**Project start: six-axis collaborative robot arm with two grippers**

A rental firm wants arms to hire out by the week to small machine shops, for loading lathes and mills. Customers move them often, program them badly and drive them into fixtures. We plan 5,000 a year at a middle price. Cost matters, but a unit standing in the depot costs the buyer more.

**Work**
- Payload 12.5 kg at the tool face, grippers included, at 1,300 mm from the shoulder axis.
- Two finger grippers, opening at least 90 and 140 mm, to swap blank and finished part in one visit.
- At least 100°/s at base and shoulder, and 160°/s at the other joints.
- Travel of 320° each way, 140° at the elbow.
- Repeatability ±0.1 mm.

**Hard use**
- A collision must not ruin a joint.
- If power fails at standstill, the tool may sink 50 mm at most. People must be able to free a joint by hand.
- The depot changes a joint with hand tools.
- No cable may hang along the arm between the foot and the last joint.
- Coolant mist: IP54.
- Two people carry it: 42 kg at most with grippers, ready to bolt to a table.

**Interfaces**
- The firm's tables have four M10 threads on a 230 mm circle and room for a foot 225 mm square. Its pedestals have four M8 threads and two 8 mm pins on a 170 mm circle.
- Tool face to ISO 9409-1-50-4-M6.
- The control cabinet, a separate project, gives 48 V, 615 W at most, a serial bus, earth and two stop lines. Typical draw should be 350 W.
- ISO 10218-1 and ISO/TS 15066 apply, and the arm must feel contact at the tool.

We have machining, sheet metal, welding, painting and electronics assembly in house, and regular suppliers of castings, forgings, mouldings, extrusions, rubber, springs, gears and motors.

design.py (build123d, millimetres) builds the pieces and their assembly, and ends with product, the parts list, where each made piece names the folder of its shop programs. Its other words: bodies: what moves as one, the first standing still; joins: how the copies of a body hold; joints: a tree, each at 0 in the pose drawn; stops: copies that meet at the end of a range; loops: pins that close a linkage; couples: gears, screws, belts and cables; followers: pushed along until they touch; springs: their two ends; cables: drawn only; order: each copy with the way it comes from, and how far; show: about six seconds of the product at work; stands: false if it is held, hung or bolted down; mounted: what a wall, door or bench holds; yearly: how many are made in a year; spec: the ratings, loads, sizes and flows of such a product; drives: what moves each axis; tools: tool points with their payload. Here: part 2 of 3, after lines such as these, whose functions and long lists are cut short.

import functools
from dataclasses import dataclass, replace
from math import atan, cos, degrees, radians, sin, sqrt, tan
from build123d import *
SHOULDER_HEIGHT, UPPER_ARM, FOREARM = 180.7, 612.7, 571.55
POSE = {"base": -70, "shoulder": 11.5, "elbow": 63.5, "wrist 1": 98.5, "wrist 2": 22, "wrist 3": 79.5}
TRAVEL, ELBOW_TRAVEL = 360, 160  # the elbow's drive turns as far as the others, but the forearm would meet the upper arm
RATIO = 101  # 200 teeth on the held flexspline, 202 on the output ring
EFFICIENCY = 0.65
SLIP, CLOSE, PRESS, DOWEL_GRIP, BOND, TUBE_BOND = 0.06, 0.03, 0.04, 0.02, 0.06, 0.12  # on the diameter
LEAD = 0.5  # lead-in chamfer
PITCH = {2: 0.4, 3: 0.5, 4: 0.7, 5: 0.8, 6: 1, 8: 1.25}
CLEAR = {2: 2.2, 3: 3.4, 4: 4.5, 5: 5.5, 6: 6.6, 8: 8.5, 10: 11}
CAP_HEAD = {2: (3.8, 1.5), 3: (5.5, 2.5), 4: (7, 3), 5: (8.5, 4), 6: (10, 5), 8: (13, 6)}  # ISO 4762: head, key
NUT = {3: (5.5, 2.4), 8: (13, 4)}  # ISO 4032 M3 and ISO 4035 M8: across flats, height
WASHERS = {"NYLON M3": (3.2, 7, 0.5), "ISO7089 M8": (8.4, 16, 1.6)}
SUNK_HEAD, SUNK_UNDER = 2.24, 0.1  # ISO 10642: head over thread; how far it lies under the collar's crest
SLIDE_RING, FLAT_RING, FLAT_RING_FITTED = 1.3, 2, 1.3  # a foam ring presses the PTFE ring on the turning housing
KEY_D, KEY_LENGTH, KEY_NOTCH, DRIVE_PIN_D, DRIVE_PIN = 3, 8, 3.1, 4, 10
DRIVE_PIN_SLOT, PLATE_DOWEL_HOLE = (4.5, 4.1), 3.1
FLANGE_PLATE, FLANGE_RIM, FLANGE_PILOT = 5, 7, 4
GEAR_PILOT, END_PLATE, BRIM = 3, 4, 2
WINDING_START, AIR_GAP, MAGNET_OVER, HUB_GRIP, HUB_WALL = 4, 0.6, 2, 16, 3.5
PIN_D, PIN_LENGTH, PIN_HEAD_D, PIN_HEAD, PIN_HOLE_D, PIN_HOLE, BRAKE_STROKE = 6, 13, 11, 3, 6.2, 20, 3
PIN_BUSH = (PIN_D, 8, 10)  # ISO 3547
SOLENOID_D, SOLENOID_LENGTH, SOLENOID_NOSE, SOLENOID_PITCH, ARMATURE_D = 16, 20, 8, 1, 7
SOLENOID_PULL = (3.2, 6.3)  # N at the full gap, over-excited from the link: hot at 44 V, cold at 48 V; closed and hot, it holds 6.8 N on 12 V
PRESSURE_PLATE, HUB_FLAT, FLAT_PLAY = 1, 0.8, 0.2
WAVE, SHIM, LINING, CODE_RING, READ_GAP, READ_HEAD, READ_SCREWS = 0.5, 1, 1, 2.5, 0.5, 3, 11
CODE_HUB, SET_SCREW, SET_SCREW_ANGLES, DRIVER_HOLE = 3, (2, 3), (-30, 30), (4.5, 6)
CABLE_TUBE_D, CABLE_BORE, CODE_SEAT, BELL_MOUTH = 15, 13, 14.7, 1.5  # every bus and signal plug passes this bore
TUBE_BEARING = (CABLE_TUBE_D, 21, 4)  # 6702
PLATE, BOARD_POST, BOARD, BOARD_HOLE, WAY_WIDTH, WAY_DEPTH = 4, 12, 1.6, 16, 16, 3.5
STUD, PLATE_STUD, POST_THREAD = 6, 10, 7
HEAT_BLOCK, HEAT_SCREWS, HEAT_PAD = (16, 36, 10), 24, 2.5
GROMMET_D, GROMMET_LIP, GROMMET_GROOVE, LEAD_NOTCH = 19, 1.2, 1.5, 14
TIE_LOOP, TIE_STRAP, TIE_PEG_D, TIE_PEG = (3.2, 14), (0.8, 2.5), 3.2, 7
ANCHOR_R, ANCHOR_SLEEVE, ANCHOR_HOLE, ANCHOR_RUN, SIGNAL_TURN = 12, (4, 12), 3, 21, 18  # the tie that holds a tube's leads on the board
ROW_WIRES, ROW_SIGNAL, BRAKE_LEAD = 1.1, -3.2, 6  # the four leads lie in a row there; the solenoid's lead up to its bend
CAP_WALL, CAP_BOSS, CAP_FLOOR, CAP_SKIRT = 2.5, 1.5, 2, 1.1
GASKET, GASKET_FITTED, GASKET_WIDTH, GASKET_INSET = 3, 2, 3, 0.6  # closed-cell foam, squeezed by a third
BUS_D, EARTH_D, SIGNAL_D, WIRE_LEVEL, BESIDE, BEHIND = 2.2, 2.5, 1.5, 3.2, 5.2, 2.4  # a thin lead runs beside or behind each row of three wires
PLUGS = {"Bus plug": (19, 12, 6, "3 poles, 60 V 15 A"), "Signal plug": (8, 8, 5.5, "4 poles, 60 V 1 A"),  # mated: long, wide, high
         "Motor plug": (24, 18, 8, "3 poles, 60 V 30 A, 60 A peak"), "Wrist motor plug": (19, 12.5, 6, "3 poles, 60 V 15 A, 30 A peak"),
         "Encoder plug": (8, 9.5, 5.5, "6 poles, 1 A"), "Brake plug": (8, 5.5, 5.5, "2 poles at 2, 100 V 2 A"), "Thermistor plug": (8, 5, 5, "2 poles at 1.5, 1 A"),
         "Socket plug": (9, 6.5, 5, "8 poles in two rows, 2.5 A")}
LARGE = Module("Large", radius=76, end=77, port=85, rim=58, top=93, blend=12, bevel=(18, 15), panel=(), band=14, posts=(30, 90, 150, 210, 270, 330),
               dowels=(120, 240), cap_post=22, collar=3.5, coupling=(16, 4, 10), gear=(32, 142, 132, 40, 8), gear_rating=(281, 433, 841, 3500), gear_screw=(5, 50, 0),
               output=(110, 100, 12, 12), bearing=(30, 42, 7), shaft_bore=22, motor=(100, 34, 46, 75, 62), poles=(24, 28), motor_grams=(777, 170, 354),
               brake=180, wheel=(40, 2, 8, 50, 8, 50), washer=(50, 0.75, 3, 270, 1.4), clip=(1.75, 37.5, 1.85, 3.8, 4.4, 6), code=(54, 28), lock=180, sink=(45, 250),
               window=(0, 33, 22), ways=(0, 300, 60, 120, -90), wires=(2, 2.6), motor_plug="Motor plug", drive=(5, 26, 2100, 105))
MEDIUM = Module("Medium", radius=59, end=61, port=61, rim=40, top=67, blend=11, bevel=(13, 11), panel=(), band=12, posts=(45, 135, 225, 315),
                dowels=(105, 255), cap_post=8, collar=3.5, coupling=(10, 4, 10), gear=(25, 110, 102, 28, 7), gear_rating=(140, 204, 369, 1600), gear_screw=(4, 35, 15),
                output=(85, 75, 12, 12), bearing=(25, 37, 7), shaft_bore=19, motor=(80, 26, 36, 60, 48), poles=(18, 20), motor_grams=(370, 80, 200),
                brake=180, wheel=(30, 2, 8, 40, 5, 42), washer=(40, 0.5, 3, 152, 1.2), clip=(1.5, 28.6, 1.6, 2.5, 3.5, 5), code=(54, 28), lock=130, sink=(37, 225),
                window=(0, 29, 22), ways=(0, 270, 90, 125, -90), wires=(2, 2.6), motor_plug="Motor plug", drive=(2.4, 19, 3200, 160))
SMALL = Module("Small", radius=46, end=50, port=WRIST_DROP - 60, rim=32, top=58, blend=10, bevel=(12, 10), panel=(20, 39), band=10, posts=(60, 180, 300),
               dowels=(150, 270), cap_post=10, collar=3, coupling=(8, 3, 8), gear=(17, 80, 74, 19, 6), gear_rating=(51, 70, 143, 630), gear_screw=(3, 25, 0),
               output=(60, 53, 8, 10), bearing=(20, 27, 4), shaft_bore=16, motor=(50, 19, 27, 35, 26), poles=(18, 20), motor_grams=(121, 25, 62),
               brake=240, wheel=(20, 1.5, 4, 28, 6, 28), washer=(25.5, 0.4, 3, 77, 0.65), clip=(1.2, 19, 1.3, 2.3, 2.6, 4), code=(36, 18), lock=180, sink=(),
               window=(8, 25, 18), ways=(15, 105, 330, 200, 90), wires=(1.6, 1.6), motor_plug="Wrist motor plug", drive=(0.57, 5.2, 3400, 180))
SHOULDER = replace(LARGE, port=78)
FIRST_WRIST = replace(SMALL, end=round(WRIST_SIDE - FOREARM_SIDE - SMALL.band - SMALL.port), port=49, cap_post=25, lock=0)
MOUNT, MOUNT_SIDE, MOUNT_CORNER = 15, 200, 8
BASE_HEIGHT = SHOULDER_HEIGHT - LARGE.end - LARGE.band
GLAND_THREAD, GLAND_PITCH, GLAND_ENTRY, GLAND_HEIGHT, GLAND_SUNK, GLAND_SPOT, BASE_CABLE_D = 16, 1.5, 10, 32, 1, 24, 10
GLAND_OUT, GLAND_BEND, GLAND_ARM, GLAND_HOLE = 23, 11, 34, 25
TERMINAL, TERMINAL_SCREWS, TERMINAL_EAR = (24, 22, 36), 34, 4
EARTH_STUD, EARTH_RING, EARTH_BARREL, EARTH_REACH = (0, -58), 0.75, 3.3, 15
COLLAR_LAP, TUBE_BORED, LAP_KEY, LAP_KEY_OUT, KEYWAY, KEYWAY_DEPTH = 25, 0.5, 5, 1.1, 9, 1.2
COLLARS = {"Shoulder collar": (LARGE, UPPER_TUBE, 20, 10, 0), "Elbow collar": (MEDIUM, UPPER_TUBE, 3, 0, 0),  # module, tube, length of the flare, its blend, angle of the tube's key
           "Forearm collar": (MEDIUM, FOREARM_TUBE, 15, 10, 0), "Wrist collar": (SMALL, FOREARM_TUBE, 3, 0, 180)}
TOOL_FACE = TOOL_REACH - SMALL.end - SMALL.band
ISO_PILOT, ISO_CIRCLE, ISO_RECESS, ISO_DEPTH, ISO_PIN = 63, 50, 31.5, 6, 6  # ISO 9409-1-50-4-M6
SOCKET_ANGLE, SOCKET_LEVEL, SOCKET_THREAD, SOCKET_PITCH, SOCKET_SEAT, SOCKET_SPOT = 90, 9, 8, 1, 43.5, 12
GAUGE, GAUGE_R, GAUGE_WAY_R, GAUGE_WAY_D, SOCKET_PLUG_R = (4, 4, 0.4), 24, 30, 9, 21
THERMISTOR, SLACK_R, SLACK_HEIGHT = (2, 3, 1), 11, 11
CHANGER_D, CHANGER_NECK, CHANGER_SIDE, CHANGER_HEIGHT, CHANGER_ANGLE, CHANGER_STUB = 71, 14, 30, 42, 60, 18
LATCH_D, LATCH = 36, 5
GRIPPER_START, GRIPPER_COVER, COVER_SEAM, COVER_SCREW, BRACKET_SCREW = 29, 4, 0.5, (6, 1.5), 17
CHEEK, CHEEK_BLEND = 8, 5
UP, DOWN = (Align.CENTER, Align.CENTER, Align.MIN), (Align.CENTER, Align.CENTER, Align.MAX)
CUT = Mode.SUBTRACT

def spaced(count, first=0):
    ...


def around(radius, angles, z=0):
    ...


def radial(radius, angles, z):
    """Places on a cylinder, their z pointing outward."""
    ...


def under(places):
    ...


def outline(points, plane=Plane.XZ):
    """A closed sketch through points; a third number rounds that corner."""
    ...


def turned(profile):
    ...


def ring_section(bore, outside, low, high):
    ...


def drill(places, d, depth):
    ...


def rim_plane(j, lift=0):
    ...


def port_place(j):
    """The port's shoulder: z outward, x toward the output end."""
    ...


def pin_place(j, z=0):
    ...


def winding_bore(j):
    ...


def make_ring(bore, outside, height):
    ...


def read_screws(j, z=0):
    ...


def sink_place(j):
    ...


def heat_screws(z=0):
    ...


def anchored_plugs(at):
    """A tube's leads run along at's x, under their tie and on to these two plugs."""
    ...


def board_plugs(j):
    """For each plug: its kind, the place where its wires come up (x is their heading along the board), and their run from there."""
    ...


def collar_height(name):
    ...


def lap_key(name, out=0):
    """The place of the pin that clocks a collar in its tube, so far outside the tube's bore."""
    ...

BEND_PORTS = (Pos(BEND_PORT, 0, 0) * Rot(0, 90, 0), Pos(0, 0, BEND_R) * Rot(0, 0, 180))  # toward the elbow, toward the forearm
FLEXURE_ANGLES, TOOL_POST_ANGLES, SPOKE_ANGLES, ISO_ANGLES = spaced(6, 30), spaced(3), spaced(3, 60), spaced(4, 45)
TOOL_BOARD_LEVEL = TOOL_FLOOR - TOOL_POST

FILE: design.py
def race(j):
    """The crossed roller race: radius, height, half its diagonal."""
    return j.output[0] / 2 + 0.25, -END_PLATE - BRIM - 0.4 * (j.gear[3] - END_PLATE - BRIM), j.gear[0] / 7


def mesh(j):
    """The teeth: pitch radius (the frame size is in tenths of an inch), from, to."""
    low = j.lower_bearing + j.bearing[2] + 1
    return round(j.gear[0] * 1.27, 1), low, low + j.gear_length / 4


def gear_holes(j):
    drill(around(j.post_r, j.gear_angles), CLEAR[j.gear_screw[0]], j.gear[3])


def make_bearing_ring(j):
    (r, z, half), low, high = race(j), -j.gear[3], -END_PLATE - BRIM
    with BuildPart() as ring:
        revolve(outline([(r + 2.5, low), (j.gear[1] / 2, low), (j.gear[1] / 2, high), (r + 0.25, high), (r + 0.25, z + half - 0.25), (r + half, z),
                         (r + 0.25, z - half + 0.25), (r + 0.25, low + 3), (r + 2.5, low + 3)]), Axis.Z)
        gear_holes(j)
    return ring.part


def make_crossed_rollers(j):
    r, z, half = race(j)
    return turned([(r + half, z), (r + 0.05, z + half - 0.05), (r - half + 0.1, z), (r + 0.05, z - half + 0.05)])


def make_gear_seal(j):
    r, low = race(j)[0], -j.gear[3]
    return turned([(r + 2.5, low), (r + 2.5, low + 3), (r + 1.5, low + 3), (r + 1.5, low + 1), (r - 0.2, low + 2), (r - 0.2, low + 1.2), (r + 1, low)])


def make_output_ring(j):
    (r, z, half), (pitch, start, stop), low, high = race(j), mesh(j), -j.gear_length, -END_PLATE - BRIM - 1
    out, seat = j.output[0] / 2, j.bearing[1] / 2
    with BuildPart() as ring:
        revolve(outline([(seat + LEAD, low), (out, low), (out, z - half + 0.25), (r - half, z), (out, z + half - 0.25), (out, high), (pitch + 1.5, high), (pitch + 1.5, stop),
                         (pitch + 0.2, stop), (pitch + 0.2, start - 1), (seat, start - 1), (seat, low + LEAD)]), Axis.Z)
        drill(under(around(j.output[1] / 2, spaced(j.output[2]), low)), j.gear_screw[0], j.output[3] - FLANGE_PLATE + 2)
        with BuildSketch(*around(j.output[1] / 2, j.drive_pin_angles, low)):  # the slots run radially, so that the flange's pilot alone centres it
            SlotOverall(*DRIVE_PIN_SLOT)
        extrude(amount=DRIVE_PIN - FLANGE_PLATE + 1, mode=CUT)
    return ring.part


def make_flexspline(j):
    (pitch, start, _), rim, high = mesh(j), j.output[0] / 2 + 1, -END_PLATE
    with BuildPart() as hat:
        revolve(outline([(pitch - 0.6, start), (pitch, start), (pitch, high - 1.3), (rim, high - 1.3), (rim, high - BRIM), (j.gear[1] / 2, high - BRIM), (j.gear[1] / 2, high),
                         (rim, high), (rim, high - 0.7), (pitch - 0.6, high - 0.7)]), Axis.Z)
        gear_holes(j)
    return hat.part


def make_end_plate(j):
    pilot, seat, r = (j.motor[0] - SLIP) / 2, j.bearing[1] / 2, j.gear[1] / 2
    with BuildPart() as plate:
        revolve(outline([(seat, -END_PLATE), (r, -END_PLATE), (r, -LEAD), (r - LEAD, 0), (pilot, 0), (pilot, GEAR_PILOT - LEAD), (pilot - LEAD, GEAR_PILOT), (seat, GEAR_PILOT)]), Axis.Z)
        gear_holes(j)
    return plate.part


def make_wave_generator(j):
    (pitch, start, stop), r, bore, low = mesh(j), j.bearing[0] / 2, j.shaft_bore / 2, j.lower_bearing
    return turned([(bore, low), (r, low), (r, start), (0.75 * pitch, start), (0.75 * pitch, stop), (r, stop), (r, j.stack_end - LEAD), (r - LEAD, j.stack_end), (bore, j.stack_end)])


def make_cam_bearing(j):
    pitch, start, stop = mesh(j)
    return turned([(0.75 * pitch, start), (pitch - 0.65, start), (pitch - 0.65, stop), (0.75 * pitch, stop)])


def make_inner_ring(bearing):
    """With its row of balls."""
    bore, middle, width = bearing[0] / 2, (bearing[0] + bearing[1]) / 4, bearing[2]
    with BuildPart() as ring:
        revolve(ring_section(2 * bore, 2 * middle - 1.2, 0, width), Axis.Z)
        with Locations((0, 0, width / 2)):
            Torus(middle, width / 4)
    return ring.part


def make_outer_ring(bearing):
    middle, width = (bearing[0] + bearing[1]) / 4, bearing[2]
    with BuildPart() as ring:
        revolve(ring_section(2 * middle + 1.2, bearing[1], 0, width), Axis.Z)
        with Locations((0, 0, width / 2)):
            Torus(middle, width / 4 + 0.05, mode=CUT)
    return ring.part


# ---- Bought: motor, brake, encoders and plugs

def make_stator(j):
    with BuildPart() as stack:
        revolve(ring_section(j.motor[3], j.motor[0] - BOND, j.stack_start, j.stack_end), Axis.Z)
        with Locations(*around(j.motor[3] / 2, spaced(j.poles[0]), j.stack_start)):
            Box(2.4, 1.2, j.motor[1], align=UP, mode=CUT)  # slot mouths
    return stack.part


def make_windings(j):
    with BuildPart() as windings:
        for low, high in ((WINDING_START, j.stack_start), (j.stack_end, WINDING_START + j.motor[2])):
            revolve(ring_section(j.motor[3] + 2.6, winding_bore(j) - 1, low, high), Axis.Z)
        ends = windings.edges().filter_by(GeomType.CIRCLE).group_by(Axis.Z)
        chamfer(ends[0] + ends[-1], 1)
    return windings.part


def make_rotor(j):
    r, low = j.motor[3] / 2 - AIR_GAP, j.stack_start - MAGNET_OVER
    with BuildPart() as rotor:
        revolve(outline([(j.motor[4] / 2 + LEAD, low), (r, low), (r, j.stack_end + MAGNET_OVER), (j.motor[4] / 2, j.stack_end + MAGNET_OVER), (j.motor[4] / 2, low + LEAD)]), Axis.Z)
        with Locations(*around(r, spaced(j.poles[1]), low)):
            Box(4, 0.5, j.motor[2], align=UP, mode=CUT)  # between the magnets
    return rotor.part


def make_wave_washer(j):
    """As fitted; free, it stands higher by its squeeze."""
    outside, strip, waves = j.washer[:3]
    rise = WAVE + 0.08
    with BuildPart() as washer:
        for first in spaced(2 * waves):
            places = [Rot(0, 0, a) * Pos(0, 0, rise * (1 - cos(radians(waves * a))) / 2 - 0.04) for a in (first + 30 * k / waves for k in range(7))]
            loft([(at * ring_section(j.wheel[0] + 0.4, outside, 0, strip)).face() for at in places])
    return washer.part


def make_shim(j):
    return make_ring(j.wheel[0] + 0.1, j.wheel[5], SHIM)


def make_lining(j):
    return make_ring(j.wheel[0] + 0.2, j.wheel[3], LINING)


def make_pin_bush():
    bore, r, length = PIN_BUSH[0] / 2, PIN_BUSH[1] / 2, PIN_BUSH[2]
    return turned([(bore, -length), (r - 0.2, -length), (r, 0.6 - length), (r, 0), (bore + 0.2, 0), (bore, -0.2)])


def make_circlip(j):
    thick, groove, _, _, back, lug = j.clip
    r, gap = groove / 2, 0.9 * lug
    with BuildPart() as clip:
        with BuildSketch():
            with Locations((-0.2 * back, 0)):
                Circle(r + 0.8 * back)
            with Locations(*[(sqrt((r + 0.45 * lug) ** 2 - gap ** 2), y) for y in (gap, -gap)]):
                Circle(0.55 * lug)
                Circle(0.22 * lug, mode=CUT)
            Circle(r, mode=CUT)
            Rectangle(groove, gap, align=(Align.MIN, Align.CENTER), mode=CUT)
        extrude(amount=thick)
    return clip.part


def make_solenoid():
    """z = 0 on the plate. The armature runs between the pole below and the lid above."""
    r, bore, top, lid, nose = SOLENOID_D / 2, ARMATURE_D / 2 + 0.05, SOLENOID_LENGTH, SOLENOID_LENGTH - 2, PLATE + NUT[SOLENOID_NOSE][1]
    return turned([(1.05, -nose), (SOLENOID_NOSE / 2, -nose), (SOLENOID_NOSE / 2, 0), (r, 0), (r, top), (1.05, top), (1.05, lid), (bore, lid), (bore, 5), (1.05, 5)])


def make_plunger(j):
    """Pulled in, so that its rod holds the brake pin down; its tail releases the brake by hand."""
    tip, high = j.sleeve_top + PIN_HEAD - j.plate_level - PLATE, SOLENOID_LENGTH - 2 - BRAKE_STROKE
    return turned([(0, tip), (1, tip), (1, 5), (ARMATURE_D / 2, 5), (ARMATURE_D / 2, high), (1, high), (1, SOLENOID_LENGTH + 1), (0, SOLENOID_LENGTH + 1)])


def jack_holes(j):
    return around(0.35 * j.code[0], (90, 270), CODE_RING)


def make_motor_code_ring(j):
    """A magnetic track on a steel carrier, which is made to be pressed on; two M3 screws jack it off again."""
    r, bore = j.code[0] / 2, j.code[1] / 2
    with BuildPart() as ring:
        revolve(outline([(bore + 0.3, 0), (r, 0), (r, CODE_RING), (bore, CODE_RING), (bore, 0.3)]), Axis.Z)
        drill(jack_holes(j), 3, CODE_RING)
    return ring.part


CODE_HUB_R = (CODE_SEAT - CLOSE) / 2 + SET_SCREW[1]
SET_SCREWS = radial(CODE_HUB_R, SET_SCREW_ANGLES, CODE_RING + CODE_HUB / 2)


def make_output_code_ring(j):
    r, bore, top = j.code[0] / 2, CODE_SEAT / 2, CODE_RING + CODE_HUB + LEAD
    with BuildPart() as ring:
        revolve(outline([(bore + 0.3, 0), (r, 0), (r, CODE_RING), (CODE_HUB_R, CODE_RING), (CODE_HUB_R, top), (bore, top), (bore, 0.3)]), Axis.Z)
        drill(SET_SCREWS, SET_SCREW[0], SET_SCREW[1] + 1)
    return ring.part


def make_read_head(j, hole):
    with BuildPart() as head:
        with Locations((j.read_r - 3, 0)):
            Box(13, READ_SCREWS + 5, READ_HEAD, align=UP)
        drill(read_screws(j, READ_HEAD), hole, READ_HEAD)
    return head.part


def make_plug(kind):
    """A side-entry board header with its keyed plug in it. The wires come along x and end at the origin."""
    long, wide, high, _ = PLUGS[kind]
    with BuildPart() as plug:
        with BuildSketch(Plane.YZ):
            with Locations((0, high / 2)):
                RectangleRounded(wide - 1, high - 1, 0.3 * high)
                Rectangle(1.5, high / 2 - 0.1, align=(Align.CENTER, Align.MIN))  # key
        extrude(amount=0.4 * long)
        with Locations((0.7 * long, 0)):
            Box(0.6 * long, wide, high, align=UP)
    return plug.part


def make_cable_tie():
    """Its loop lies on z = 0, round the wires; its barbed peg goes down through the plate."""
    (across, along), (thick, high), peg = TIE_LOOP, TIE_STRAP, TIE_PEG_D / 2 - 0.1
    with BuildPart() as tie:
        with BuildSketch():
            SlotOverall(along + 2 * thick, across + 2 * thick, rotation=90)
            SlotCenterPoint((-TIE_PEG / 2 - 1, 0), (-TIE_PEG, 0), TIE_PEG_D + 1.5)
            SlotOverall(along, across, rotation=90, mode=CUT)
        extrude(amount=high)
        add(Pos(-TIE_PEG, 0) * turned([(0, 0), (peg, 0), (peg, -PLATE), (peg + LEAD, -PLATE), (peg - LEAD, -PLATE - 2), (0, -PLATE - 2)]))
        with Locations((-TIE_PEG, 0)):
            Box(1, 2 * TIE_PEG_D, 2 * PLATE, align=DOWN, mode=CUT)
    return tie.part


def sleeve_section(grow=0):
    half, top = ANCHOR_SLEEVE[1] / 2 + grow, 2 * WIRE_LEVEL + grow
    return [(half, top, 2.5 + grow), (-half, top, 2.5 + grow), (-half, 0), (half, 0)]


def make_lead_sleeve(j):
    """As squeezed on the board by its tie, gripping each of the four leads."""
    with BuildPart() as sleeve:
        extrude(outline(sleeve_section(), Plane.YZ), ANCHOR_SLEEVE[0] / 2, both=True)
        for y, d in (*[(ROW_WIRES + k * (j.wires[0] + 0.1), j.wires[0]) for k in (-1, 0, 1)], (ROW_SIGNAL, BUS_D)):
            with Locations(Pos(0, y, WIRE_LEVEL) * Rot(0, 90, 0)):
                Hole(d / 2)
    return sleeve.part


def make_anchor_tie():
    """It goes over the sleeve and through two holes of the board, whose upper face is z = 0."""
    (thick, wide), half = TIE_STRAP, ANCHOR_SLEEVE[1] / 2
    with BuildPart() as tie:
        for grow, mode in ((thick, Mode.ADD), (0, CUT)):
            foot = [(side * (half + grow), -BOARD - grow, *[grow] * bool(grow)) for side in (-1, 1)]
            extrude(outline(sleeve_section(grow)[:2] + foot, Plane.YZ), wide / 2, both=True, mode=mode)
        with Locations((0, 0, 2 * WIRE_LEVEL)):
            Box(wide + 2, wide + 2, 3.5, align=UP)
    return tie.part


def make_thermistor():
    with BuildPart() as bead:
        Box(*THERMISTOR, align=DOWN)
    return bead.part


def make_heat_pad():
    with BuildPart() as pad:
        Box(*HEAT_BLOCK[:2], HEAT_PAD, align=UP)
    return pad.part


def make_standoff(length, stud=STUD):
    with BuildPart() as post:
        with BuildSketch():
            RegularPolygon(5.5 / 2, 6, major_radius=False, rotation=30)
        extrude(amount=length)
        Cylinder(1.5, stud, align=DOWN)
        drill([Pos(0, 0, length)], 3, STUD)
    return post.part


def make_nut(d):
    flats, height = NUT[d]
    with BuildPart() as nut:
        with BuildSketch():
            RegularPolygon(flats / 2, 6, major_radius=False)
            Circle(d / 2, mode=CUT)
        extrude(amount=height)
    return nut.part


def make_grommet():
    """z = 0 is the board's upper face."""
    bore, groove, r, low = CABLE_BORE / 2, BOARD_HOLE / 2, GROMMET_D / 2, -GROMMET_GROOVE - GROMMET_LIP
    return turned([(bore, low, 0.4), (r, low, 0.5), (r, -GROMMET_GROOVE, 0.5), (groove, -GROMMET_GROOVE), (groove, 0), (r, 0, 0.5), (r, GROMMET_LIP, 0.5), (bore, GROMMET_LIP, 0.4)])


def make_earth_terminal():
    """The wire leaves along x."""
    with BuildPart() as terminal:
        Cylinder(2.85, EARTH_RING, align=UP)
        Box(4.8, 2.8, EARTH_RING, align=(Align.MIN, Align.CENTER, Align.MIN))
        Hole(1.6)
        add(Pos(4.2, 0, EARTH_BARREL / 2) * Rot(0, 90, 0) * make_ring(EARTH_BARREL - 2 * EARTH_RING, EARTH_BARREL, 4.8))
    return terminal.part


def make_earth_sleeve():
    with BuildPart() as sleeve:
        with BuildSketch(Plane.YZ.offset(EARTH_REACH - 10)):
            with Locations((0, EARTH_BARREL / 2)):
                Circle(EARTH_BARREL / 2 + 0.5)
                Circle((EARTH_BARREL + SLIP) / 2, mode=CUT)
        extrude(amount=10)
        fillet(sleeve.edges().filter_by(GeomType.CIRCLE).group_by(Axis.X)[-1].sort_by(SortBy.RADIUS)[-1], 0.2)
    return sleeve.part


def make_screw(standard, d, length):
    """The head bears on z = 0; a countersunk one, or a set screw, ends there."""
    r, (head, key) = d / 2, CAP_HEAD[d]
    shank = [(0, -length), (0.8 * r, -length), (r, 0.2 * r - length)]
    if standard == "ISO4762":
        top, crown = d, [(r, 0), (head / 2, 0), (head / 2, 0.9 * d), (head / 2 - 0.1 * d, d)]
    elif standard == "ISO4026":
        top, key, crown = 0, 0.45 * d, [(r, 0)]
    elif standard == "ISO7380":
        top, key, crown = 0.55 * d, key - 0.5, [(r, 0), (0.95 * d, 0), (0.95 * d, 0.1 * d), (0.75 * d, 0.4 * d), (0.45 * d, 0.55 * d)]
    else:
        top, key, crown = 0, key - 0.5, [(r, (1 - SUNK_HEAD) * r), (SUNK_HEAD * r, 0)]
    with BuildPart() as screw:
        revolve(outline(shank + crown + [(0, top)]), Axis.Z)
        with BuildSketch(Plane.XY.offset(top)):
            RegularPolygon(key / 2, 6, major_radius=False)
        extrude(amount=-0.4 * d, mode=CUT)
    return screw.part


def make_dowel(d, length):
    return turned([(0, 0), (0.4 * d, 0), (d / 2, 0.1 * d), (d / 2, length - 0.1 * d), (0.4 * d, length), (0, length)])


def make_gland():
    """An elbow; its clamp points along y."""
    bore, r, rise = BASE_CABLE_D / 2, GLAND_THREAD / 2, GLAND_OUT - GLAND_BEND
    arm = Pos(0, 0, GLAND_OUT) * Rot(-90, 0, 0)
    with BuildPart() as gland:
        with BuildSketch(Plane.XY.offset(rise)) as section:
            Circle(r)
            Circle(bore, mode=CUT)
        revolve(axis=Axis((0, GLAND_BEND, rise), (-1, 0, 0)), revolution_arc=90)
        extrude(section.sketch, -rise - GLAND_ENTRY)
        add(arm * turned([(bore, GLAND_BEND), (r + 1, GLAND_BEND), (r + 1, GLAND_ARM, 3.5), (bore, GLAND_ARM)]))
        with BuildSketch(Plane.XY, Plane(arm).offset(GLAND_ARM - 12)):
            RegularPolygon(r + 1.5, 6, major_radius=False)
            Circle(bore, mode=CUT)
        extrude(amount=5)
    return gland.part


def make_base_connector():
    with BuildPart() as block:
        Box(*TERMINAL, align=UP)
        Box(TERMINAL_SCREWS + 8, 10, TERMINAL_EAR, align=UP)
        drill(around(TERMINAL_SCREWS / 2, (0, 180), TERMINAL_EAR), 3, TERMINAL_EAR)
    return block.part


def make_strain_gauge():
    with BuildPart() as gauge:
        Box(*GAUGE, align=DOWN)
    return gauge.part


def make_tool_socket():
    return turned([(0, -8), (SOCKET_THREAD / 2, -8), (SOCKET_THREAD / 2, 0), (5.5, 0), (5.5, 2), (SOCKET_THREAD / 2, 2), (SOCKET_THREAD / 2, 7), (0, 7)])


def make_tool_plug():
    return turned([(SOCKET_THREAD / 2, 2), (5.2, 2), (5.2, 14), (3.5, 20), (0, 20), (0, 8), (SOCKET_THREAD / 2, 8)])


# ---- Bought: dual changer and grippers. A gripper's z runs toward its tips, which open along y

CHANGER_FACES = [Rot(0, 0, a) * Pos(CHANGER_SIDE, 0, CHANGER_HEIGHT) * Rot(0, CHANGER_ANGLE, 0) for a in (0, 180)]
CHANGER_PLUG = Pos(CHANGER_D / 2 + 4, 0, CHANGER_NECK / 2) * Rot(90, 0, 0)
CHANGER_INLET, CHANGER_GRIP = CHANGER_PLUG * Pos(0, 0, CHANGER_STUB - 2), 7


def make_changer():
    with BuildPart() as changer:
        with Locations(*CHANGER_FACES):
            Cylinder(CHANGER_D / 2 - 1, 32, align=DOWN)
        split(bisect_by=Plane.XY.offset(CHANGER_NECK - 4), keep=Keep.TOP)
        Cylinder(CHANGER_D / 2, CHANGER_NECK, align=UP)
        Cylinder(CHANGER_D / 2 - 3, CHANGER_HEIGHT - 12, align=UP)
        Cylinder((ISO_RECESS - SLIP) / 2, ISO_DEPTH - 2, align=DOWN)
        with Locations(CHANGER_PLUG):
            Cylinder(6, CHANGER_STUB, align=UP)
        with Locations(CHANGER_INLET):
            Cylinder(SOCKET_THREAD / 2, 7, align=UP)
        drill(CHANGER_FACES, LATCH_D, LATCH)
        drill([face * Pos(0, 0, 2 - LATCH) for face in CHANGER_FACES], LATCH_D + 1, 2)
        seats = around(ISO_CIRCLE / 2, ISO_ANGLES, CHANGER_GRIP)
        drill(seats, CLEAR[6], CHANGER_GRIP)
        drill(under(seats), 11, 2 * CHANGER_HEIGHT)
        drill(under(around(ISO_CIRCLE / 2, [90])), ISO_PIN - DOWEL_GRIP, ISO_PIN)
    return changer.part


def link_pivots(g):
    return [Vector(0, *g.pivot), Vector(0, *g.pivot) + Vector(0, *g.step)]


def cover_screws(g):
    """The screw heads in both covers; z points outward."""
    return [Rot(0, 0, a) * Pos(g.thick / 2, side, z) * Rot(0, 90, 0) for a in (0, 180) for y, z in g.screws for side in sorted({y, -y})]


BRACKET_SCREWS = radial(CHANGER_D / 2, (25, 205), BRACKET_SCREW)


def make_gripper_screws(g):
    with BuildPart() as heads:
        with Locations(*[spot * Pos(0, 0, -COVER_SCREW[1]) for spot in cover_screws(g) + BRACKET_SCREWS]):
            Cylinder(COVER_SCREW[0] / 2 - 0.25, COVER_SCREW[1] - 0.2, align=UP)
        with BuildSketch(*cover_screws(g), *BRACKET_SCREWS):
            RegularPolygon(1.25, 6, major_radius=False)
        extrude(amount=-1, mode=CUT)
    return heads.part


def bracket_cheek(g):
    half = g.thick / 2
    with BuildPart() as cheek:
        extrude(outline([(-half, 18), (half, 18), (half - 4, 72, 12), (4 - half, 72, 12)], Plane.XZ.offset(g.waist / 2)), CHEEK)
        fillet(cheek.faces().sort_by(Axis.Y)[0].edges().sort_by(Axis.Z)[1:], CHEEK_BLEND)
    return cheek.part


def make_gripper_bracket(g):
    r, catch, cheek = CHANGER_D / 2, LATCH_D / 2, bracket_cheek(g)
    with BuildPart() as bracket:
        revolve(outline([(0, -LATCH), (catch - LEAD, -LATCH), (catch + 0.4, 1.5 - LATCH), (catch + 0.4, 2 - LATCH), (catch - 0.05, 2 - LATCH), (catch - 0.05, 0),
                         (r, 0), (r, 11), (r - 1, 11), (r - 1, 13), (r, 13), (r, 27, 7), (0, 27)]), Axis.Z)
        with Locations(*around(0, (0, 180))):
            add(cheek)
        drill(BRACKET_SCREWS, *COVER_SCREW)
    return bracket.part


def gripper_outline(g, inset=0, x=0):
    z, w, h = g.pivot[1], g.waist / 2 - inset, g.head / 2 - inset
    side = [(w, GRIPPER_START + inset, 8), (w, z - 36, 30), (h, z - 12, 20), (h, z + 12 - inset, 14), (g.head / 4, z + g.step[1] + 9 - inset, 12)]
    return outline(side + [(-y, *rest) for y, *rest in side[::-1]], Plane.YZ.offset(x))


def make_gripper_body(g):
    z = g.pivot[1]
    with BuildPart() as body:
        extrude(gripper_outline(g), g.thick / 2, both=True)
        fillet(body.faces().filter_by(Axis.X).edges(), 3)
        for x in (GRIPPER_COVER - g.thick / 2, g.thick / 2 - GRIPPER_COVER - COVER_SEAM):  # the covers' seams
            extrude(gripper_outline(g, -1, x) - gripper_outline(g, COVER_SEAM, x), COVER_SEAM, mode=CUT)
        drill(cover_screws(g), *COVER_SCREW)
        with Locations((0, 0, z - g.link_width)):
            Box(g.thick - 2 * GRIPPER_COVER, 2 * g.head, g.head, align=UP, mode=CUT)
        with Locations((0, 0, z - g.pivot[0] - 4)):
            Box(9, 2 * g.pivot[0] + 8, g.head, align=UP, mode=CUT)  # for the links' tails on the lead screw's nut
        with Locations(*[Rot(0, 0, a) * Pos(p) * Rot(0, 90, 0) for a in (0, 180) for p in link_pivots(g)]):
            Cylinder(2, g.thick + 0.6)
    return body.part


def make_link(g, tail):
    """z runs from the pivot in the body to the one in the finger."""
    with BuildPart() as link:
        with BuildSketch(Plane.YZ):
            with Locations((0, g.link / 2)):
                SlotCenterToCenter(g.link, g.link_width, rotation=90)
        extrude(amount=g.thick / 2 - 5, both=True)
        with Locations(Rot(0, 90, 0)):
            Cylinder(g.link_width / 2 - 1, g.thick - 8.2)
        if tail:
            with Locations(Rot(g.angle, 0, 0)):
                Box(8, g.pivot[0] - 0.5, 4, align=(Align.CENTER, Align.MAX, Align.CENTER))
        else:
            Box(9, 2 * g.link_width, 2 * g.link_width, mode=CUT)
        with Locations((0, 0, g.link)):
            Box(g.tip[1] + 0.2, 2 * g.link_width, 2 * g.step[1] + 8, mode=CUT)
        with Locations(Rot(0, 90, 0), Pos(0, 0, g.link) * Rot(0, 90, 0)):
            Hole(2.04)
    return link.part


def make_link_guard(g, back):
    """Black shields on a link's two faces, and on the back of an outer one."""
    with BuildPart() as guard:
        with Locations(*[(side * (g.thick / 2 - 4.6), 0, g.link / 2 + 1) for side in (1, -1)]):
            Box(0.8, g.link_width - 1.5, g.link - 10)
        if back:
            with Locations((0, g.link_width / 2 + 0.75, g.link / 2 + 1)):
                Box(g.thick - 18, 1.5, g.link - 10)
    return guard.part


def make_finger(g):
    step, (_, thick, start, _) = Vector(*g.step), g.tip
    with BuildPart() as finger:
        with BuildSketch(Plane.YZ):
            SlotCenterPoint(step / 2, step, g.link_width)
            with Locations((thick / 2 - g.pivot[0] + 1.5, step.Y - 2)):
                Rectangle(thick - 1, start - step.Y + 2, align=(Align.CENTER, Align.MIN))
        extrude(amount=thick / 2, both=True)
        with Locations(Rot(0, 90, 0), Pos(0, *g.step) * Rot(0, 90, 0)):
            Cylinder(2, g.thick - 10)
    return finger.part


def make_fingertip(g):
    wide, thick, start, stop = g.tip
    with BuildPart() as tip:
        extrude(outline([(-wide / 2, start), (wide / 2, start), (wide / 2, stop, wide / 2 - 1), (-wide / 2, stop, wide / 2 - 1)], Plane.XZ.offset(g.pivot[0] - thick)), thick)
    return tip.part


# ---- Where the links stand

def on_port(port, j, angle):
    """A module whose output flange sits in that port."""
    return port * Pos(0, 0, j.band + j.end) * Rot(0, 0, angle)


def on_output(module, j, angle):
    """The port that sits on a module's output flange."""
    return module * Rot(0, 0, angle) * Pos(0, 0, -j.end - j.band)


PLATE_AT = Rot(0, 0, -POSE["base"])
BASE_AT = PLATE_AT * Pos(0, 0, MOUNT)

FLANGE_1 = BASE_AT * Pos(0, 0, BASE_HEIGHT)
MODULE_1 = on_port(FLANGE_1, LARGE, POSE["base"])
FLANGE_2 = MODULE_1 * port_place(LARGE)
MODULE_2 = on_port(FLANGE_2, SHOULDER, 180 + POSE["shoulder"])
MODULE_3 = MODULE_2 * Pos(UPPER_ARM, 0, 0) * Rot(0, 0, 180)
FLANGE_3 = on_output(MODULE_3, MEDIUM, POSE["elbow"])
BEND_AT = FLANGE_3 * BEND_PORTS[0].inverse()
MODULE_4 = BEND_AT * Pos(0, 0, FOREARM) * Rot(0, -90, 0) * Rot(0, 0, 180)
FLANGE_4 = on_output(MODULE_4, FIRST_WRIST, 180 - POSE["wrist 1"])
MODULE_5 = FLANGE_4 * port_place(SMALL).inverse()
FLANGE_5 = on_output(MODULE_5, SMALL, 180 - POSE["wrist 2"])
MODULE_6 = FLANGE_5 * port_place(SMALL).inverse()
FLANGE_6 = on_output(MODULE_6, SMALL, -POSE["wrist 3"])
TOOL_AT = FLANGE_6 * Rot(180, 0, 0)
TOOL_BOARD_AT = TOOL_AT * Pos(0, 0, TOOL_BOARD_LEVEL) * Rot(180, 0, 0)
CHANGER_AT = TOOL_AT * Pos(0, 0, TOOL_FACE)

# ---- Parts list, joins and order of assembly

PLACES, PIECES, BODIES = {}, {}, {"base": []}
JOINS, JOINTS, COUPLES, FOLLOWERS, LOOPS, DRIVES, STOPS, SPRINGS, CABLES, GROUPS, ORDER, CLOSING = ([] for _ in range(12))
GREY, BLUE, BRIGHT = "#68696b paint", "#7fb0d0 plastic", "brushed aluminium"
WROUGHT, DIE_CAST, SHEET = "aluminium 6061-T6", "aluminium A380", "aluminium 5052-H32"


def point(at, *xyz):
    return [round(v, 4) for v in (at * Pos(*xyz or (0, 0, 0))).position]


def way(at, *xyz):
    return [round(v, 6) for v in (at * Pos(*xyz)).position - at.position]


def made(name, material, finish, **more):
    PIECES[name] = {"folder": name.lower().replace(" ", "_"), "material": material, "finish": finish, **more}
    return name


def bought(name, sold_as, material=None, finish=None, grams=None, **more):
    PIECES[name] = {"bought": sold_as, **({"material": material, "finish": finish, "grams": grams} if material else {}), **more}
    return name


def thread(at, d, length, male=False, pitch=None):
    return {"male": male, "d": d, "pitch": pitch or PITCH[d], "from": point(at), "to": point(at, 0, 0, -length)}


def place(piece, body, *places):
    """Notes copies of a piece on a body, and gives their names."""
    known = PLACES.setdefault(piece, [])
    names = [f"{piece}-{len(known) + k + 1}" for k in range(len(places))]
    known.extend(places)
    BODIES.setdefault(body, []).extend(names)
    return names


def last(piece):
    return [f"{piece}-{len(PLACES[piece])}"]


def step(names, at, side, travel):
    """They come along at's z, from that side."""
    return {"put": names, "from": way(at, 0, 0, side), "travel": travel}


def group(name, first, *steps):
    GROUPS.append({"group": name, "steps": [{"put": first}, *steps]})
    return ["@" + name]


def join(names, other, how):
    JOINS.extend([name, other[0], how] for name in names)
    return names


def screws(standard, d, length, body, places):
    """Socket cap screws are of class 12.9. All but the caps' screws are set with thread locker."""
    kind = {"ISO4762": "Cap screw", "ISO7380": "Button screw", "ISO10642": "Countersunk screw", "ISO4026": "Set screw"}[standard]
    piece = bought(f"{kind} M{d}x{length}", f"{standard} M{d}x{length}")
    return step(place(piece, body, *places), places[0], 1, length + (10 if standard in ("ISO10642", "ISO4026") else 70))


def washers(size, body, places):
    return step(place(bought(f"Washer {size.split()[1]}", size), body, *places), places[0], 1, 70)


def dowels(d, length, body, places):
    return place(bought(f"Dowel {d}x{length}", f"ISO2338 {d}x{length}"), body, *places)


def drive_pins(body, places):
    return place(bought("Drive pin", f"hardened dowel pin {DRIVE_PIN_D} m6 x {DRIVE_PIN}, steel, ISO 8734", "hardened steel", "bright steel", 1), body, *places)


def standoffs(length, body, places, stud=STUD):
    piece = bought(f"Standoff M3x{length}", f"male-female hexagon standoff M3 x {length} + {stud}, 5.5 across flats, brass", "brass", "brass", round(0.2 * length, 1),
                   threads=[thread(Pos(), 3, stud, male=True), thread(Pos(0, 0, length), 3, STUD)])
    return step(place(piece, body, *places), places[0], 1, 80)


def board_group(name, board, plugs, body, at, *more):
    first = place(made(board, "FR4", "green plastic"), body, at)
    pins = []
    for kind, corner, run in plugs.values():
        long, wide, high, rating = PLUGS[kind]
        piece = bought(kind, f"keyed side-entry board header with plug, {rating}", "PA6", "white plastic", round(long * wide * high / 600, 1))
        pins += join(place(piece, body, at * corner * Pos(run, 0, BOARD)), first, "solder")
    return group(name, first, step(pins, at, 1, 15), *more)


def keyed(j, spigot, body, port):
    pin = port * radial(j.collar_r - KEY_LENGTH - LEAD, [0], j.screw_line)[0]
    return step(join(dowels(KEY_D, KEY_LENGTH, body, [pin]), spigot, "press"), pin, 1, 15)


def couple(j, collar, body, port):
    """The ring of screws of a coupling, and the band that is stretched over them."""
    return [*[screws("ISO10642", *j.coupling[1:], body, [port * spot]) for spot in radial(j.collar_r - SUNK_UNDER, j.screw_angles, j.screw_line)],
            {"put": join(place(made(f"{j.size} band", "rubber NBR", "black rubber"), body, port), collar, "press"), "in_place": "opened"}]


def seam_rings(j, body, port):
    flat = place(made(f"{j.size} flat ring", "foam", "black rubber"), body, port * Pos(0, 0, j.collar_length))
    return flat, place(made(f"{j.size} slide ring", "PTFE", "white plastic"), body, port * Pos(0, 0, j.collar_length + FLAT_RING_FITTED))


def cable(d, finish, corners, bend=3.1):
    """A lead through (body, point) corners, each rounded to that many diameters."""
    spots = [Vector(*p) for _, p in corners]
    runs = [(b - a).normalized() for a, b in zip(spots, spots[1:])]
    through = [(corners[0][0], spots[0], runs[0])]
    for (body, _), spot, before, after in zip(corners[1:], spots[1:], runs, runs[1:]):
        back = bend * d * tan(radians(before.get_angle(after)) / 2)
        for end, run in ((spot - before * back, before), (spot + after * back, after)):
            if (end - through[-1][1]).length > 0.3:
                through.append((body, end, run))
    through.append((corners[-1][0], spots[-1], runs[-1]))
    CABLES.append({"d": d, "finish": finish, "through": [[body, [round(v, 2) for v in p], [round(v, 4) for v in run]] for body, p, run in through]})


def lead(d, finish, spots):
    cable(d, finish, [(body, at.position) for body, at in spots])


def wires(d, finishes, spots):
    """Three wires side by side, along the y of each (body, place)."""
    sides = [Vector(*way(spots[0][1], 0, d + 0.1, 0))]
    for _, at in spots[1:]:
        side = Vector(*way(at, 0, d + 0.1, 0))
        sides.append(side if side.dot(sides[-1]) >= 0 else -side)
    for finish, sign in zip(finishes, (1, 0, -1)):
        cable(d, finish, [(body, at.position + side * sign) for (body, at), side in zip(spots, sides)])


def from_plug(body, board, plug):
    """The first two places of a lead: in its plug, and where it turns away from the board."""
    _, corner, run = plug
    return [(body, board * corner * Pos(x, 0, BOARD + WIRE_LEVEL)) for x in (run, 0)]


def anchor(j, body, board, at):
    """Once a tube's leads are plugged, a sleeve and tie hold them on the board, and keep their twist and pull from the plugs."""
    size, at = "Large" if j.size == "Large" else "Small", at * Pos(ANCHOR_R, 0, BOARD)
    sleeve = place(bought(f"{size} lead sleeve", f"slit rubber cable insert, three holes {j.wires[0]} and one {BUS_D}", "rubber", "black rubber", 0.3), body, at)
    tie = place(bought("Anchor tie", f"cable tie {TIE_STRAP[1]} x 100", "PA6", "black plastic", 0.2, flexible=True), body, at)
    return [{"put": join(sleeve, tie, "tie"), "in_place": "opened"}, {"put": join(tie, last(board), "tie"), "in_place": "tied"}]


def from_anchor(body, board, at, onward):
    """The ways of a tube's wires and of its signal lead: from their plugs, under the tie, and in a row through each (body, place) onward."""
    return [[*from_plug(body, board, plug)[:count], *[(owner, spot * Pos(0, side)) for owner, spot in onward]]
            for plug, side, count in zip(anchored_plugs(at).values(), (ROW_WIRES, ROW_SIGNAL), (1, 2))]


def gear_unit(j, fixed, rotor, out, seat, out_seat):
    average, peak, momentary, grams = j.gear_rating
    unit = (f"strain wave reducer, high-torque hat unit {j.gear[0]} with crossed roller bearing, {RATIO} to 1, "
            f"{average} N m average, {peak} peak, {momentary} momentary, bore {j.shaft_bore}")
    holes = [thread(spot, j.gear_screw[0], j.output[3] - FLANGE_PLATE + 2) for spot in under(around(j.output[1] / 2, spaced(j.output[2]), -j.gear_length))]
    upper, lower = Pos(0, 0, GEAR_PILOT - j.bearing[2]), Pos(0, 0, j.lower_bearing)
    ring = j.bearing[1] * j.bearing[2] ** 2 / 200 / grams

    def part(name, share, material="bearing steel", finish="bright steel", **more):
        return bought(f"{j.size} {name}", unit, material, finish, round(share * grams), **more)

    return [*place(part("wave generator", 0.07), rotor, seat), *place(part("output ring", 0.46, threads=holes), out, out_seat),
            *place(part("flexspline", 0.05, "alloy steel"), fixed, seat), *place(part("cam bearing", 0.04), rotor, seat),
            *place(part("bearing ring", 0.25, finish="grey steel"), fixed, seat), *place(part("crossed rollers", 0.03), fixed, seat),
            *place(part("gear seal", 0.004, "rubber", "black rubber"), fixed, seat), *place(part("end plate", 0.07, "aluminium", "aluminium"), fixed, seat),
            *place(part("inner ring", ring), rotor, seat * upper, seat * lower),
            *place(part("outer ring", ring), fixed, seat * upper), *place(part("outer ring", ring), out, seat * lower)]


def clutch(j, rotor, slip, seat):
    """What goes on the hub from its shoulder upward, and the lining and wheel that slip on each other.

    On the test bench the shim is chosen, in steps of 0.1, until the run-in wheel slips at 4.9, 2.15 or 0.75 N m, within a tenth. At the joint
    that is at least 445, 195 or 68 N m, and with the gear's friction at most 838, 367 or 128, under what the gear bears in a collision.
    """
    (bore, thick, _, outside, _, shim_d), size = j.wheel, j.size
    level = lambda z: seat * Pos(0, 0, z)
    grams = lambda d, height: round((d ** 2 - bore ** 2) * height / 162, 1)  # of a steel ring
    shim = bought(f"{size} shim", f"shim ring {bore} x {shim_d} x {SHIM}, steel, DIN 988", "steel", "bright steel", grams(shim_d, SHIM))
    washer = bought(f"{size} wave washer", "wave spring washer to order, {} x {} x {}, {} waves, {} N when squeezed {}".format(bore, *j.washer), "spring steel", "bright steel", grams(*j.washer[:2]))
    lining = bought(f"{size} lining", f"dry friction lining ring {bore} x {outside} x {LINING}, resin-bonded, friction 0.4", "phenolic laminate", "#4a4038 plastic", grams(outside, LINING / 4))
    clip = bought(f"{size} circlip", "shaft circlip DIN 471 {} x {}, groove {} x {}".format(bore, *j.clip), "spring steel", "blackened steel", round(bore ** 2 / 330, 1), flexible=True)
    discs = []
    for name, side, back, face in (("lower", 1, j.pressure_level, j.wheel_level - LINING), ("upper", -1, j.clip_level - PRESSURE_PLATE, j.wheel_level + thick)):
        plate = place(made(f"{size} pressure plate", "steel C45", "grey steel"), rotor, level(back))
        discs.append(group(f"{rotor} {name} disc", plate, step(join(place(lining, rotor, level(face)), plate, "glue"), seat, side, 10)))
    wheel = place(made(f"{size} brake wheel", "alloy steel 42CrMo4", "blackened steel"), slip, level(j.wheel_level) * Rot(0, 0, j.brake))
    return ([place(shim, rotor, level(j.clutch_level)), place(washer, rotor, level(j.clutch_level + SHIM)), discs[0], wheel, discs[1], place(clip, rotor, level(j.clip_level))],
            last(lining) + wheel)


def heat_path(j, body, plate):
    """The bridge's heat goes through filled vias, this pad and block, and the encoder plate into the housing's posts."""
    at = plate * sink_place(j)
    block = place(made("Heat block", SHEET, "aluminium"), body, at * Pos(0, 0, PLATE))
    pad = bought("Heat pad", "self-adhesive thermal gap pad {} x {} x {}, 5 W/m K".format(*HEAT_BLOCK[:2], HEAT_PAD), "silicone", "grey rubber", 4)
    return [step(block, at, 1, 20), screws("ISO7380", 3, 10, body, [at * spot for spot in under(heat_screws())]),
            step(join(place(pad, body, at * Pos(0, 0, PLATE + HEAT_BLOCK[2])), block, "glue"), at, 1, 20)]


def module(name, j, housing_name, at, port, fixed, out, carried=False, sense=1):
    """One joint. Its housing belongs to the body fixed and its flange to the body out; carried: the housing is the side that moves."""
    rotor, pin_body, slip, size = f"{name} rotor", f"{name} brake pin", f"{name} brake wheel", j.size
    seat, out_seat = at * Pos(0, 0, j.seat), port * Pos(0, 0, j.band + j.gear_length)
    level, at_pin = lambda height: seat * Pos(0, 0, height), lambda height: seat * pin_place(j, height)
    posts = lambda height: [seat * spot for spot in around(j.post_r, j.posts, height)]
    housing = place(made(housing_name, DIE_CAST, GREY), fixed, at)

    (torque, amps, rpm, speed), grams = j.drive, j.motor_grams
    motor = f"frameless torque motor {j.motor[0]} x {j.motor[1]}, bore {j.motor[4]}, {torque} N m, wound for {rpm} rpm at 48 V {amps} A, with thermistor"
    stator = join(place(bought(f"{size} stator", motor, "electrical steel", "grey steel", grams[0]), fixed, seat), housing, "glue")
    windings = place(bought(f"{size} windings", motor, "copper", "copper", grams[1]), fixed, seat)
    gear = gear_unit(j, fixed, rotor, out, seat, out_seat)
    hub = join(place(made(f"{size} rotor hub", "free-cutting steel 11SMnPb30", "blackened steel"), rotor, seat), gear, "press")
    magnets = join(place(bought(f"{size} rotor", motor, "steel", "nickel", grams[2]), rotor, seat), hub, "glue")
    geared = group(f"{name} gear", gear, step(hub, at, 1, 50), step(magnets, at, 1, 60))

    flange = place(made(f"{size} output flange", "steel C45", "nickel"), out, port)
    tube = join(place(made(f"{size} cable tube", "stainless steel 303", "bright steel"), out, port * Pos(0, 0, j.band - FLANGE_PLATE)), flange, "press")
    pins = join(drive_pins(out, [port * spot for spot in around(j.output[1] / 2, j.drive_pin_angles, j.band - FLANGE_PLATE)]), flange, "press")
    flanged = group(f"{name} flange", flange, step(tube, at, -1, 160), step(pins, at, 1, 15), keyed(j, flange, out, port), *[step(ring, at, 1, 160) for ring in seam_rings(j, out, port)])

    guide = bought("Pin bush", "dry steel-backed PTFE guide bush, bore {}, outside {}, {} long".format(*PIN_BUSH), "steel", "tin", 1.6)
    bush = join(place(guide, fixed, at_pin(j.sleeve_top)), housing, "press")
    locators = join(dowels(KEY_D, KEY_LENGTH, fixed, [seat * spot for spot in around(j.post_r, j.dowels, j.plate_level + PLATE - KEY_LENGTH)]), housing, "press")
    spring = place(made("Brake spring", "spring steel", "bright steel"), fixed, at_pin(j.sleeve_top - PIN_HOLE))
    pin = place(made("Brake pin", "bolt steel 23MnB4", "blackened steel"), pin_body, at_pin(j.sleeve_top))
    stack, slipping = clutch(j, rotor, slip, seat)
    coil, coil_at = f"tubular push solenoid {SOLENOID_D} x {SOLENOID_LENGTH}, 12 V 3 W, 48 V for 0.1 s, stroke {BRAKE_STROKE}, rod cut to length", at_pin(j.plate_level + PLATE)
    solenoid = place(bought("Brake solenoid", coil, "steel", "zinc steel", 22, threads=[thread(Pos(), SOLENOID_NOSE, PLATE + NUT[SOLENOID_NOSE][1], True, SOLENOID_PITCH)]), fixed, coil_at)
    kit = "Small" if size == "Small" else "Large"  # the two larger sizes share their encoders
    plunger = place(bought(f"{size} plunger", coil, "steel", "bright steel", 3.5), f"{name} plunger", coil_at)
    lock_nut = place(bought("Lock nut M8x1", "ISO4035 M8x1"), fixed, at_pin(j.plate_level - NUT[SOLENOID_NOSE][1]))

    counting, absolute = (f"magnetic encoder ring and read head {j.code[0]}, bore H6, {steps}, 5 V, 3.3 V logic" for steps in ("16384 steps", "absolute 20 bit"))
    carrier = "steel", "black plastic", j.code[0] // 2
    motor_ring = join(place(bought(f"{kit} motor encoder ring", counting, *carrier, threads=[thread(spot, 3, CODE_RING) for spot in jack_holes(j)]), rotor, level(j.code_level)), hub, "press")
    # the output ring is laid on a feeler on its read head, which sets the gap, and locked there; its run-out is calibrated out
    ring_at = level(j.absolute_level) * Rot(0, 0, j.lock)
    output_ring = place(bought(f"{kit} output encoder ring", absolute, *carrier, threads=[thread(spot, *SET_SCREW) for spot in SET_SCREWS]), out, ring_at)
    locks = [screws("ISO4026", *SET_SCREW, out, [ring_at * spot]) for spot in SET_SCREWS]
    heads = level(j.plate_level) * Rot(0, 0, j.ways[2])
    holes = [thread(spot, 2, READ_HEAD) for spot in read_screws(j, READ_HEAD)]
    plate = place(made(f"{size} encoder plate", SHEET, "aluminium"), fixed, level(j.plate_level))
    steady = "sealed ball bearing 6702, {} x {} x {}".format(*TUBE_BEARING)
    bearing = (join(place(bought("Tube bearing outer ring", steady, "bearing steel", "bright steel", 1.8), fixed, level(j.plate_level)), plate, "glue")
               + place(bought("Tube bearing inner ring", steady, "bearing steel", "bright steel", 1.8), out, level(j.plate_level)))
    ties = place(bought("Cable tie", f"push-mount cable tie {TIE_STRAP[1]} wide, for a {TIE_PEG_D} hole", "PA6", "black plastic", 0.4), fixed,
                 *[seat * spot for spot in around(j.way_r, j.ways[:2], j.plate_level + PLATE)])
    plated = group(f"{name} plate", plate, step(bearing, at, 1, 15), step(join(ties, plate, "snap"), at, 1, 15), *(heat_path(j, fixed, level(j.plate_level)) if j.sink else []),
                   step(place(bought(f"{kit} motor read head", counting, "PBT", "blue plastic", 3, threads=holes), fixed, heads * Pos(0, 0, -READ_HEAD)), at, -1, 15),
                   step(place(bought(f"{kit} output read head", absolute, "PBT", "blue plastic", 3), fixed, heads * Pos(0, 0, PLATE)), at, 1, 15),
                   screws("ISO4762", 2, 10, fixed, [heads * spot for spot in read_screws(j, PLATE + READ_HEAD)]), step(solenoid + plunger, at, 1, 40), step(lock_nut, at, -1, 30))
    grommet = place(bought("Grommet", f"rubber grommet for a {BOARD_HOLE} mm hole, bore {CABLE_BORE}, {GROMMET_GROOVE} mm panel", "rubber", "black rubber", 0.9, flexible=True), fixed, level(j.board_level + BOARD))
    board = board_group(f"{name} board", f"{size} drive board", board_plugs(j), fixed, level(j.board_level), step(grommet, at, 1, 10))

    # the motor's ring is pressed on with the shaft's far end on an anvil, which spares its bearings; the flange covers that end, and so comes after it
    unit = group(f"{name} module", housing, step(bush + locators, at, 1, 80), step(stator + windings, at, -1, 110), step(geared, at, -1, 130),
                 screws("ISO4762", *j.gear_screw[:2], fixed, [seat * spot for spot in under(around(j.post_r, j.gear_angles, -j.gear[3]))]),
                 *[step(names, at, 1, 110) for names in (*stack, motor_ring)], step(flanged, at, -1, 160),
                 screws("ISO4762", j.gear_screw[0], j.output[3], out, [port * spot for spot in under(around(j.output[1] / 2, spaced(j.output[2]), j.band - FLANGE_PLATE))]),
                 *[step(names, at, 1, 110) for names in (spring, pin, plated, output_ring)], *locks,
                 standoffs(BOARD_POST, fixed, posts(j.plate_level + PLATE), PLATE_STUD), step(board, at, 1, 80), standoffs(j.cap_post, fixed, posts(j.board_level + BOARD)))
    CLOSING.extend([*anchor(j, fixed, f"{size} drive board", level(j.board_level) * Rot(0, 0, j.ways[3])),
                    step(place(made(f"{size} gasket", "foam", "black rubber"), fixed, at * rim_plane(j).location * Pos(GASKET_INSET / 2, 0)), at, 1, 80),
                    step(place(made(f"{size} cap", "PC-ABS", BLUE), fixed, at), at, 1, 80), washers("NYLON M3", fixed, posts(j.cap_seat + CAP_FLOOR - j.seat)),
                    screws("ISO7380", 3, 8, fixed, posts(j.cap_seat + CAP_FLOOR + WASHERS["NYLON M3"][2] - j.seat))])

    axis, travel = {"at": point(at), "axis": way(at, 0, 0, sense)}, ELBOW_TRAVEL if name == "elbow" else TRAVEL
    JOINTS.extend([{"name": name, "type": "hinge", "on": out if carried else fixed, "moves": fixed if carried else out, **axis, "range": [-travel - POSE[name], travel - POSE[name]]},
                   {"name": rotor, "type": "hinge", "on": fixed, "moves": rotor, **axis},
                   {"name": slip, "type": "hinge", "on": rotor, "moves": slip, **axis, "holds_by": slipping},
                   *[{"name": joint, "type": "slide", "on": fixed, "moves": body, "at": point(at_pin(j.sleeve_top)), "axis": way(at, 0, 0, 1), "range": [0, BRAKE_STROKE]}
                     for joint, body in ((f"{name} brake", f"{name} plunger"), (pin_body, pin_body))]])
    FOLLOWERS.append({"joint": pin_body, "between": pin + plunger, "toward": 1})
    COUPLES.append({"follows": rotor, "drive": name, "ratio": -RATIO if carried else RATIO, "between": [gear[3], gear[1]], "unit": True})
    # Before a solenoid pulls, the motor takes the load and backs the wheel 15 degrees off the pin. For release by hand, the arm is supported first
    DRIVES.extend([{"joint": name, "by": stator + magnets, "rated": min(round(torque * RATIO * EFFICIENCY, 1), j.gear_rating[0]), "peak": j.gear_rating[1], "speed": speed, "brake": True},
                   {"joint": f"{name} brake", "by": solenoid + plunger, "rated": SOLENOID_PULL[0], "peak": SOLENOID_PULL[1], "speed": 100}])
    STOPS.extend([{"joint": f"{name} brake", "at": end, "between": plunger + solenoid} for end in (0, BRAKE_STROKE)])
    SPRINGS.append({"copy": spring[0], "from": [fixed, point(at_pin(j.sleeve_top - PIN_HOLE))], "to": [pin_body, point(at_pin(j.sleeve_top - PIN_LENGTH))]})

    return {"unit": unit, "housing": housing, **wiring(j, seat, fixed, out)}


def wiring(j, seat, fixed, out):
    """Lays a module's own leads, and gives the ways of the harnesses from its board outward: the power wires' places, and the signal lead's."""
    plugs, board = board_plugs(j), seat * Pos(0, 0, j.board_level)

    def down(plug, height):
        return [*from_plug(fixed, board, plugs[plug]), (fixed, seat * plugs[plug][1] * Pos(0, 0, height))]

    def inward(plug, angle, r, y, height):
        return [*down(plug, height), (fixed, seat * Rot(0, 0, angle) * Pos(r, y, height))]

    coil, low, head = winding_bore(j) / 2 - 0.5, j.stack_end + j.wires[1] / 2 + 0.2, j.read_r + 3.5
    wires(j.wires[1], ["orange rubber"] * 3, inward("motor", j.ways[1], coil, 0, low))
    lead(SIGNAL_D, "grey rubber", inward("thermistor", j.ways[1], sqrt(coil ** 2 - BESIDE ** 2), BESIDE, low))
    lead(SIGNAL_D, "grey rubber", inward("motor encoder", j.ways[2], head, BESIDE, j.plate_level - READ_HEAD / 2))
    lead(SIGNAL_D, "grey rubber", inward("output encoder", j.ways[2], head, -BESIDE, j.plate_level + PLATE + READ_HEAD / 2))
    lead(SIGNAL_D, "blue rubber", [*from_plug(fixed, board, plugs["brake"]), (fixed, board * pin_place(j, BOARD + WIRE_LEVEL) * Pos(-SOLENOID_D / 2, 0))])

    height = min(j.window[1], -j.seat)
    outside, row = seat * Pos(j.radius + 13, 0, height), Rot(0, 0, j.ways[3])
    tube = [(body, seat * row * Pos(0, 0, z)) for body, z in ((fixed, j.board_level + BOARD + WIRE_LEVEL), (fixed, j.absolute_level), (out, -j.gear_length - FLANGE_PLATE))]
    return {"port": ([*down("port", height), (fixed, outside)], [*down("port signal", height - BEHIND), (fixed, outside * Pos(0, 0, -BEHIND))]),
            "tube": from_anchor(fixed, board, row, tube)}


def harness(j, start, end, between=()):
    """Plus, minus and earth, and the signal lead. They twist over the length of the cable tube."""
    wires(j.wires[0], ("red rubber", "black rubber", "green rubber"), [*start[0], *between, *end[0][::-1]])
    lead(BUS_D, "white rubber", [*start[1], *[(body, at * Pos(0, BESIDE)) for body, at in between], *end[1][::-1]])


def arm_tube(name, body, low, high, low_port, high_port):
    """A tube keyed and bonded on its two collars. Its faced ends, their shoulders and the keys are bare, and carry earth."""
    tube = place(made(name, "aluminium 6063-T6", BRIGHT), body, low_port * Pos(0, 0, collar_height(low)))
    steps = []
    for collar, port in ((low, low_port), (high, high_port)):
        end, key = join(place(made(collar, WROUGHT, BRIGHT), body, port), tube, "glue"), port * lap_key(collar, LAP_KEY_OUT - KEY_LENGTH)[0]
        pinned = group(collar.lower(), end, step(join(dowels(KEY_D, KEY_LENGTH, body, [key]), end, "press"), key, 1, 15), keyed(COLLARS[collar][0], end, body, port))
        steps.append(step(pinned, port, -1, 40))
    return group(name.lower(), tube, *steps)
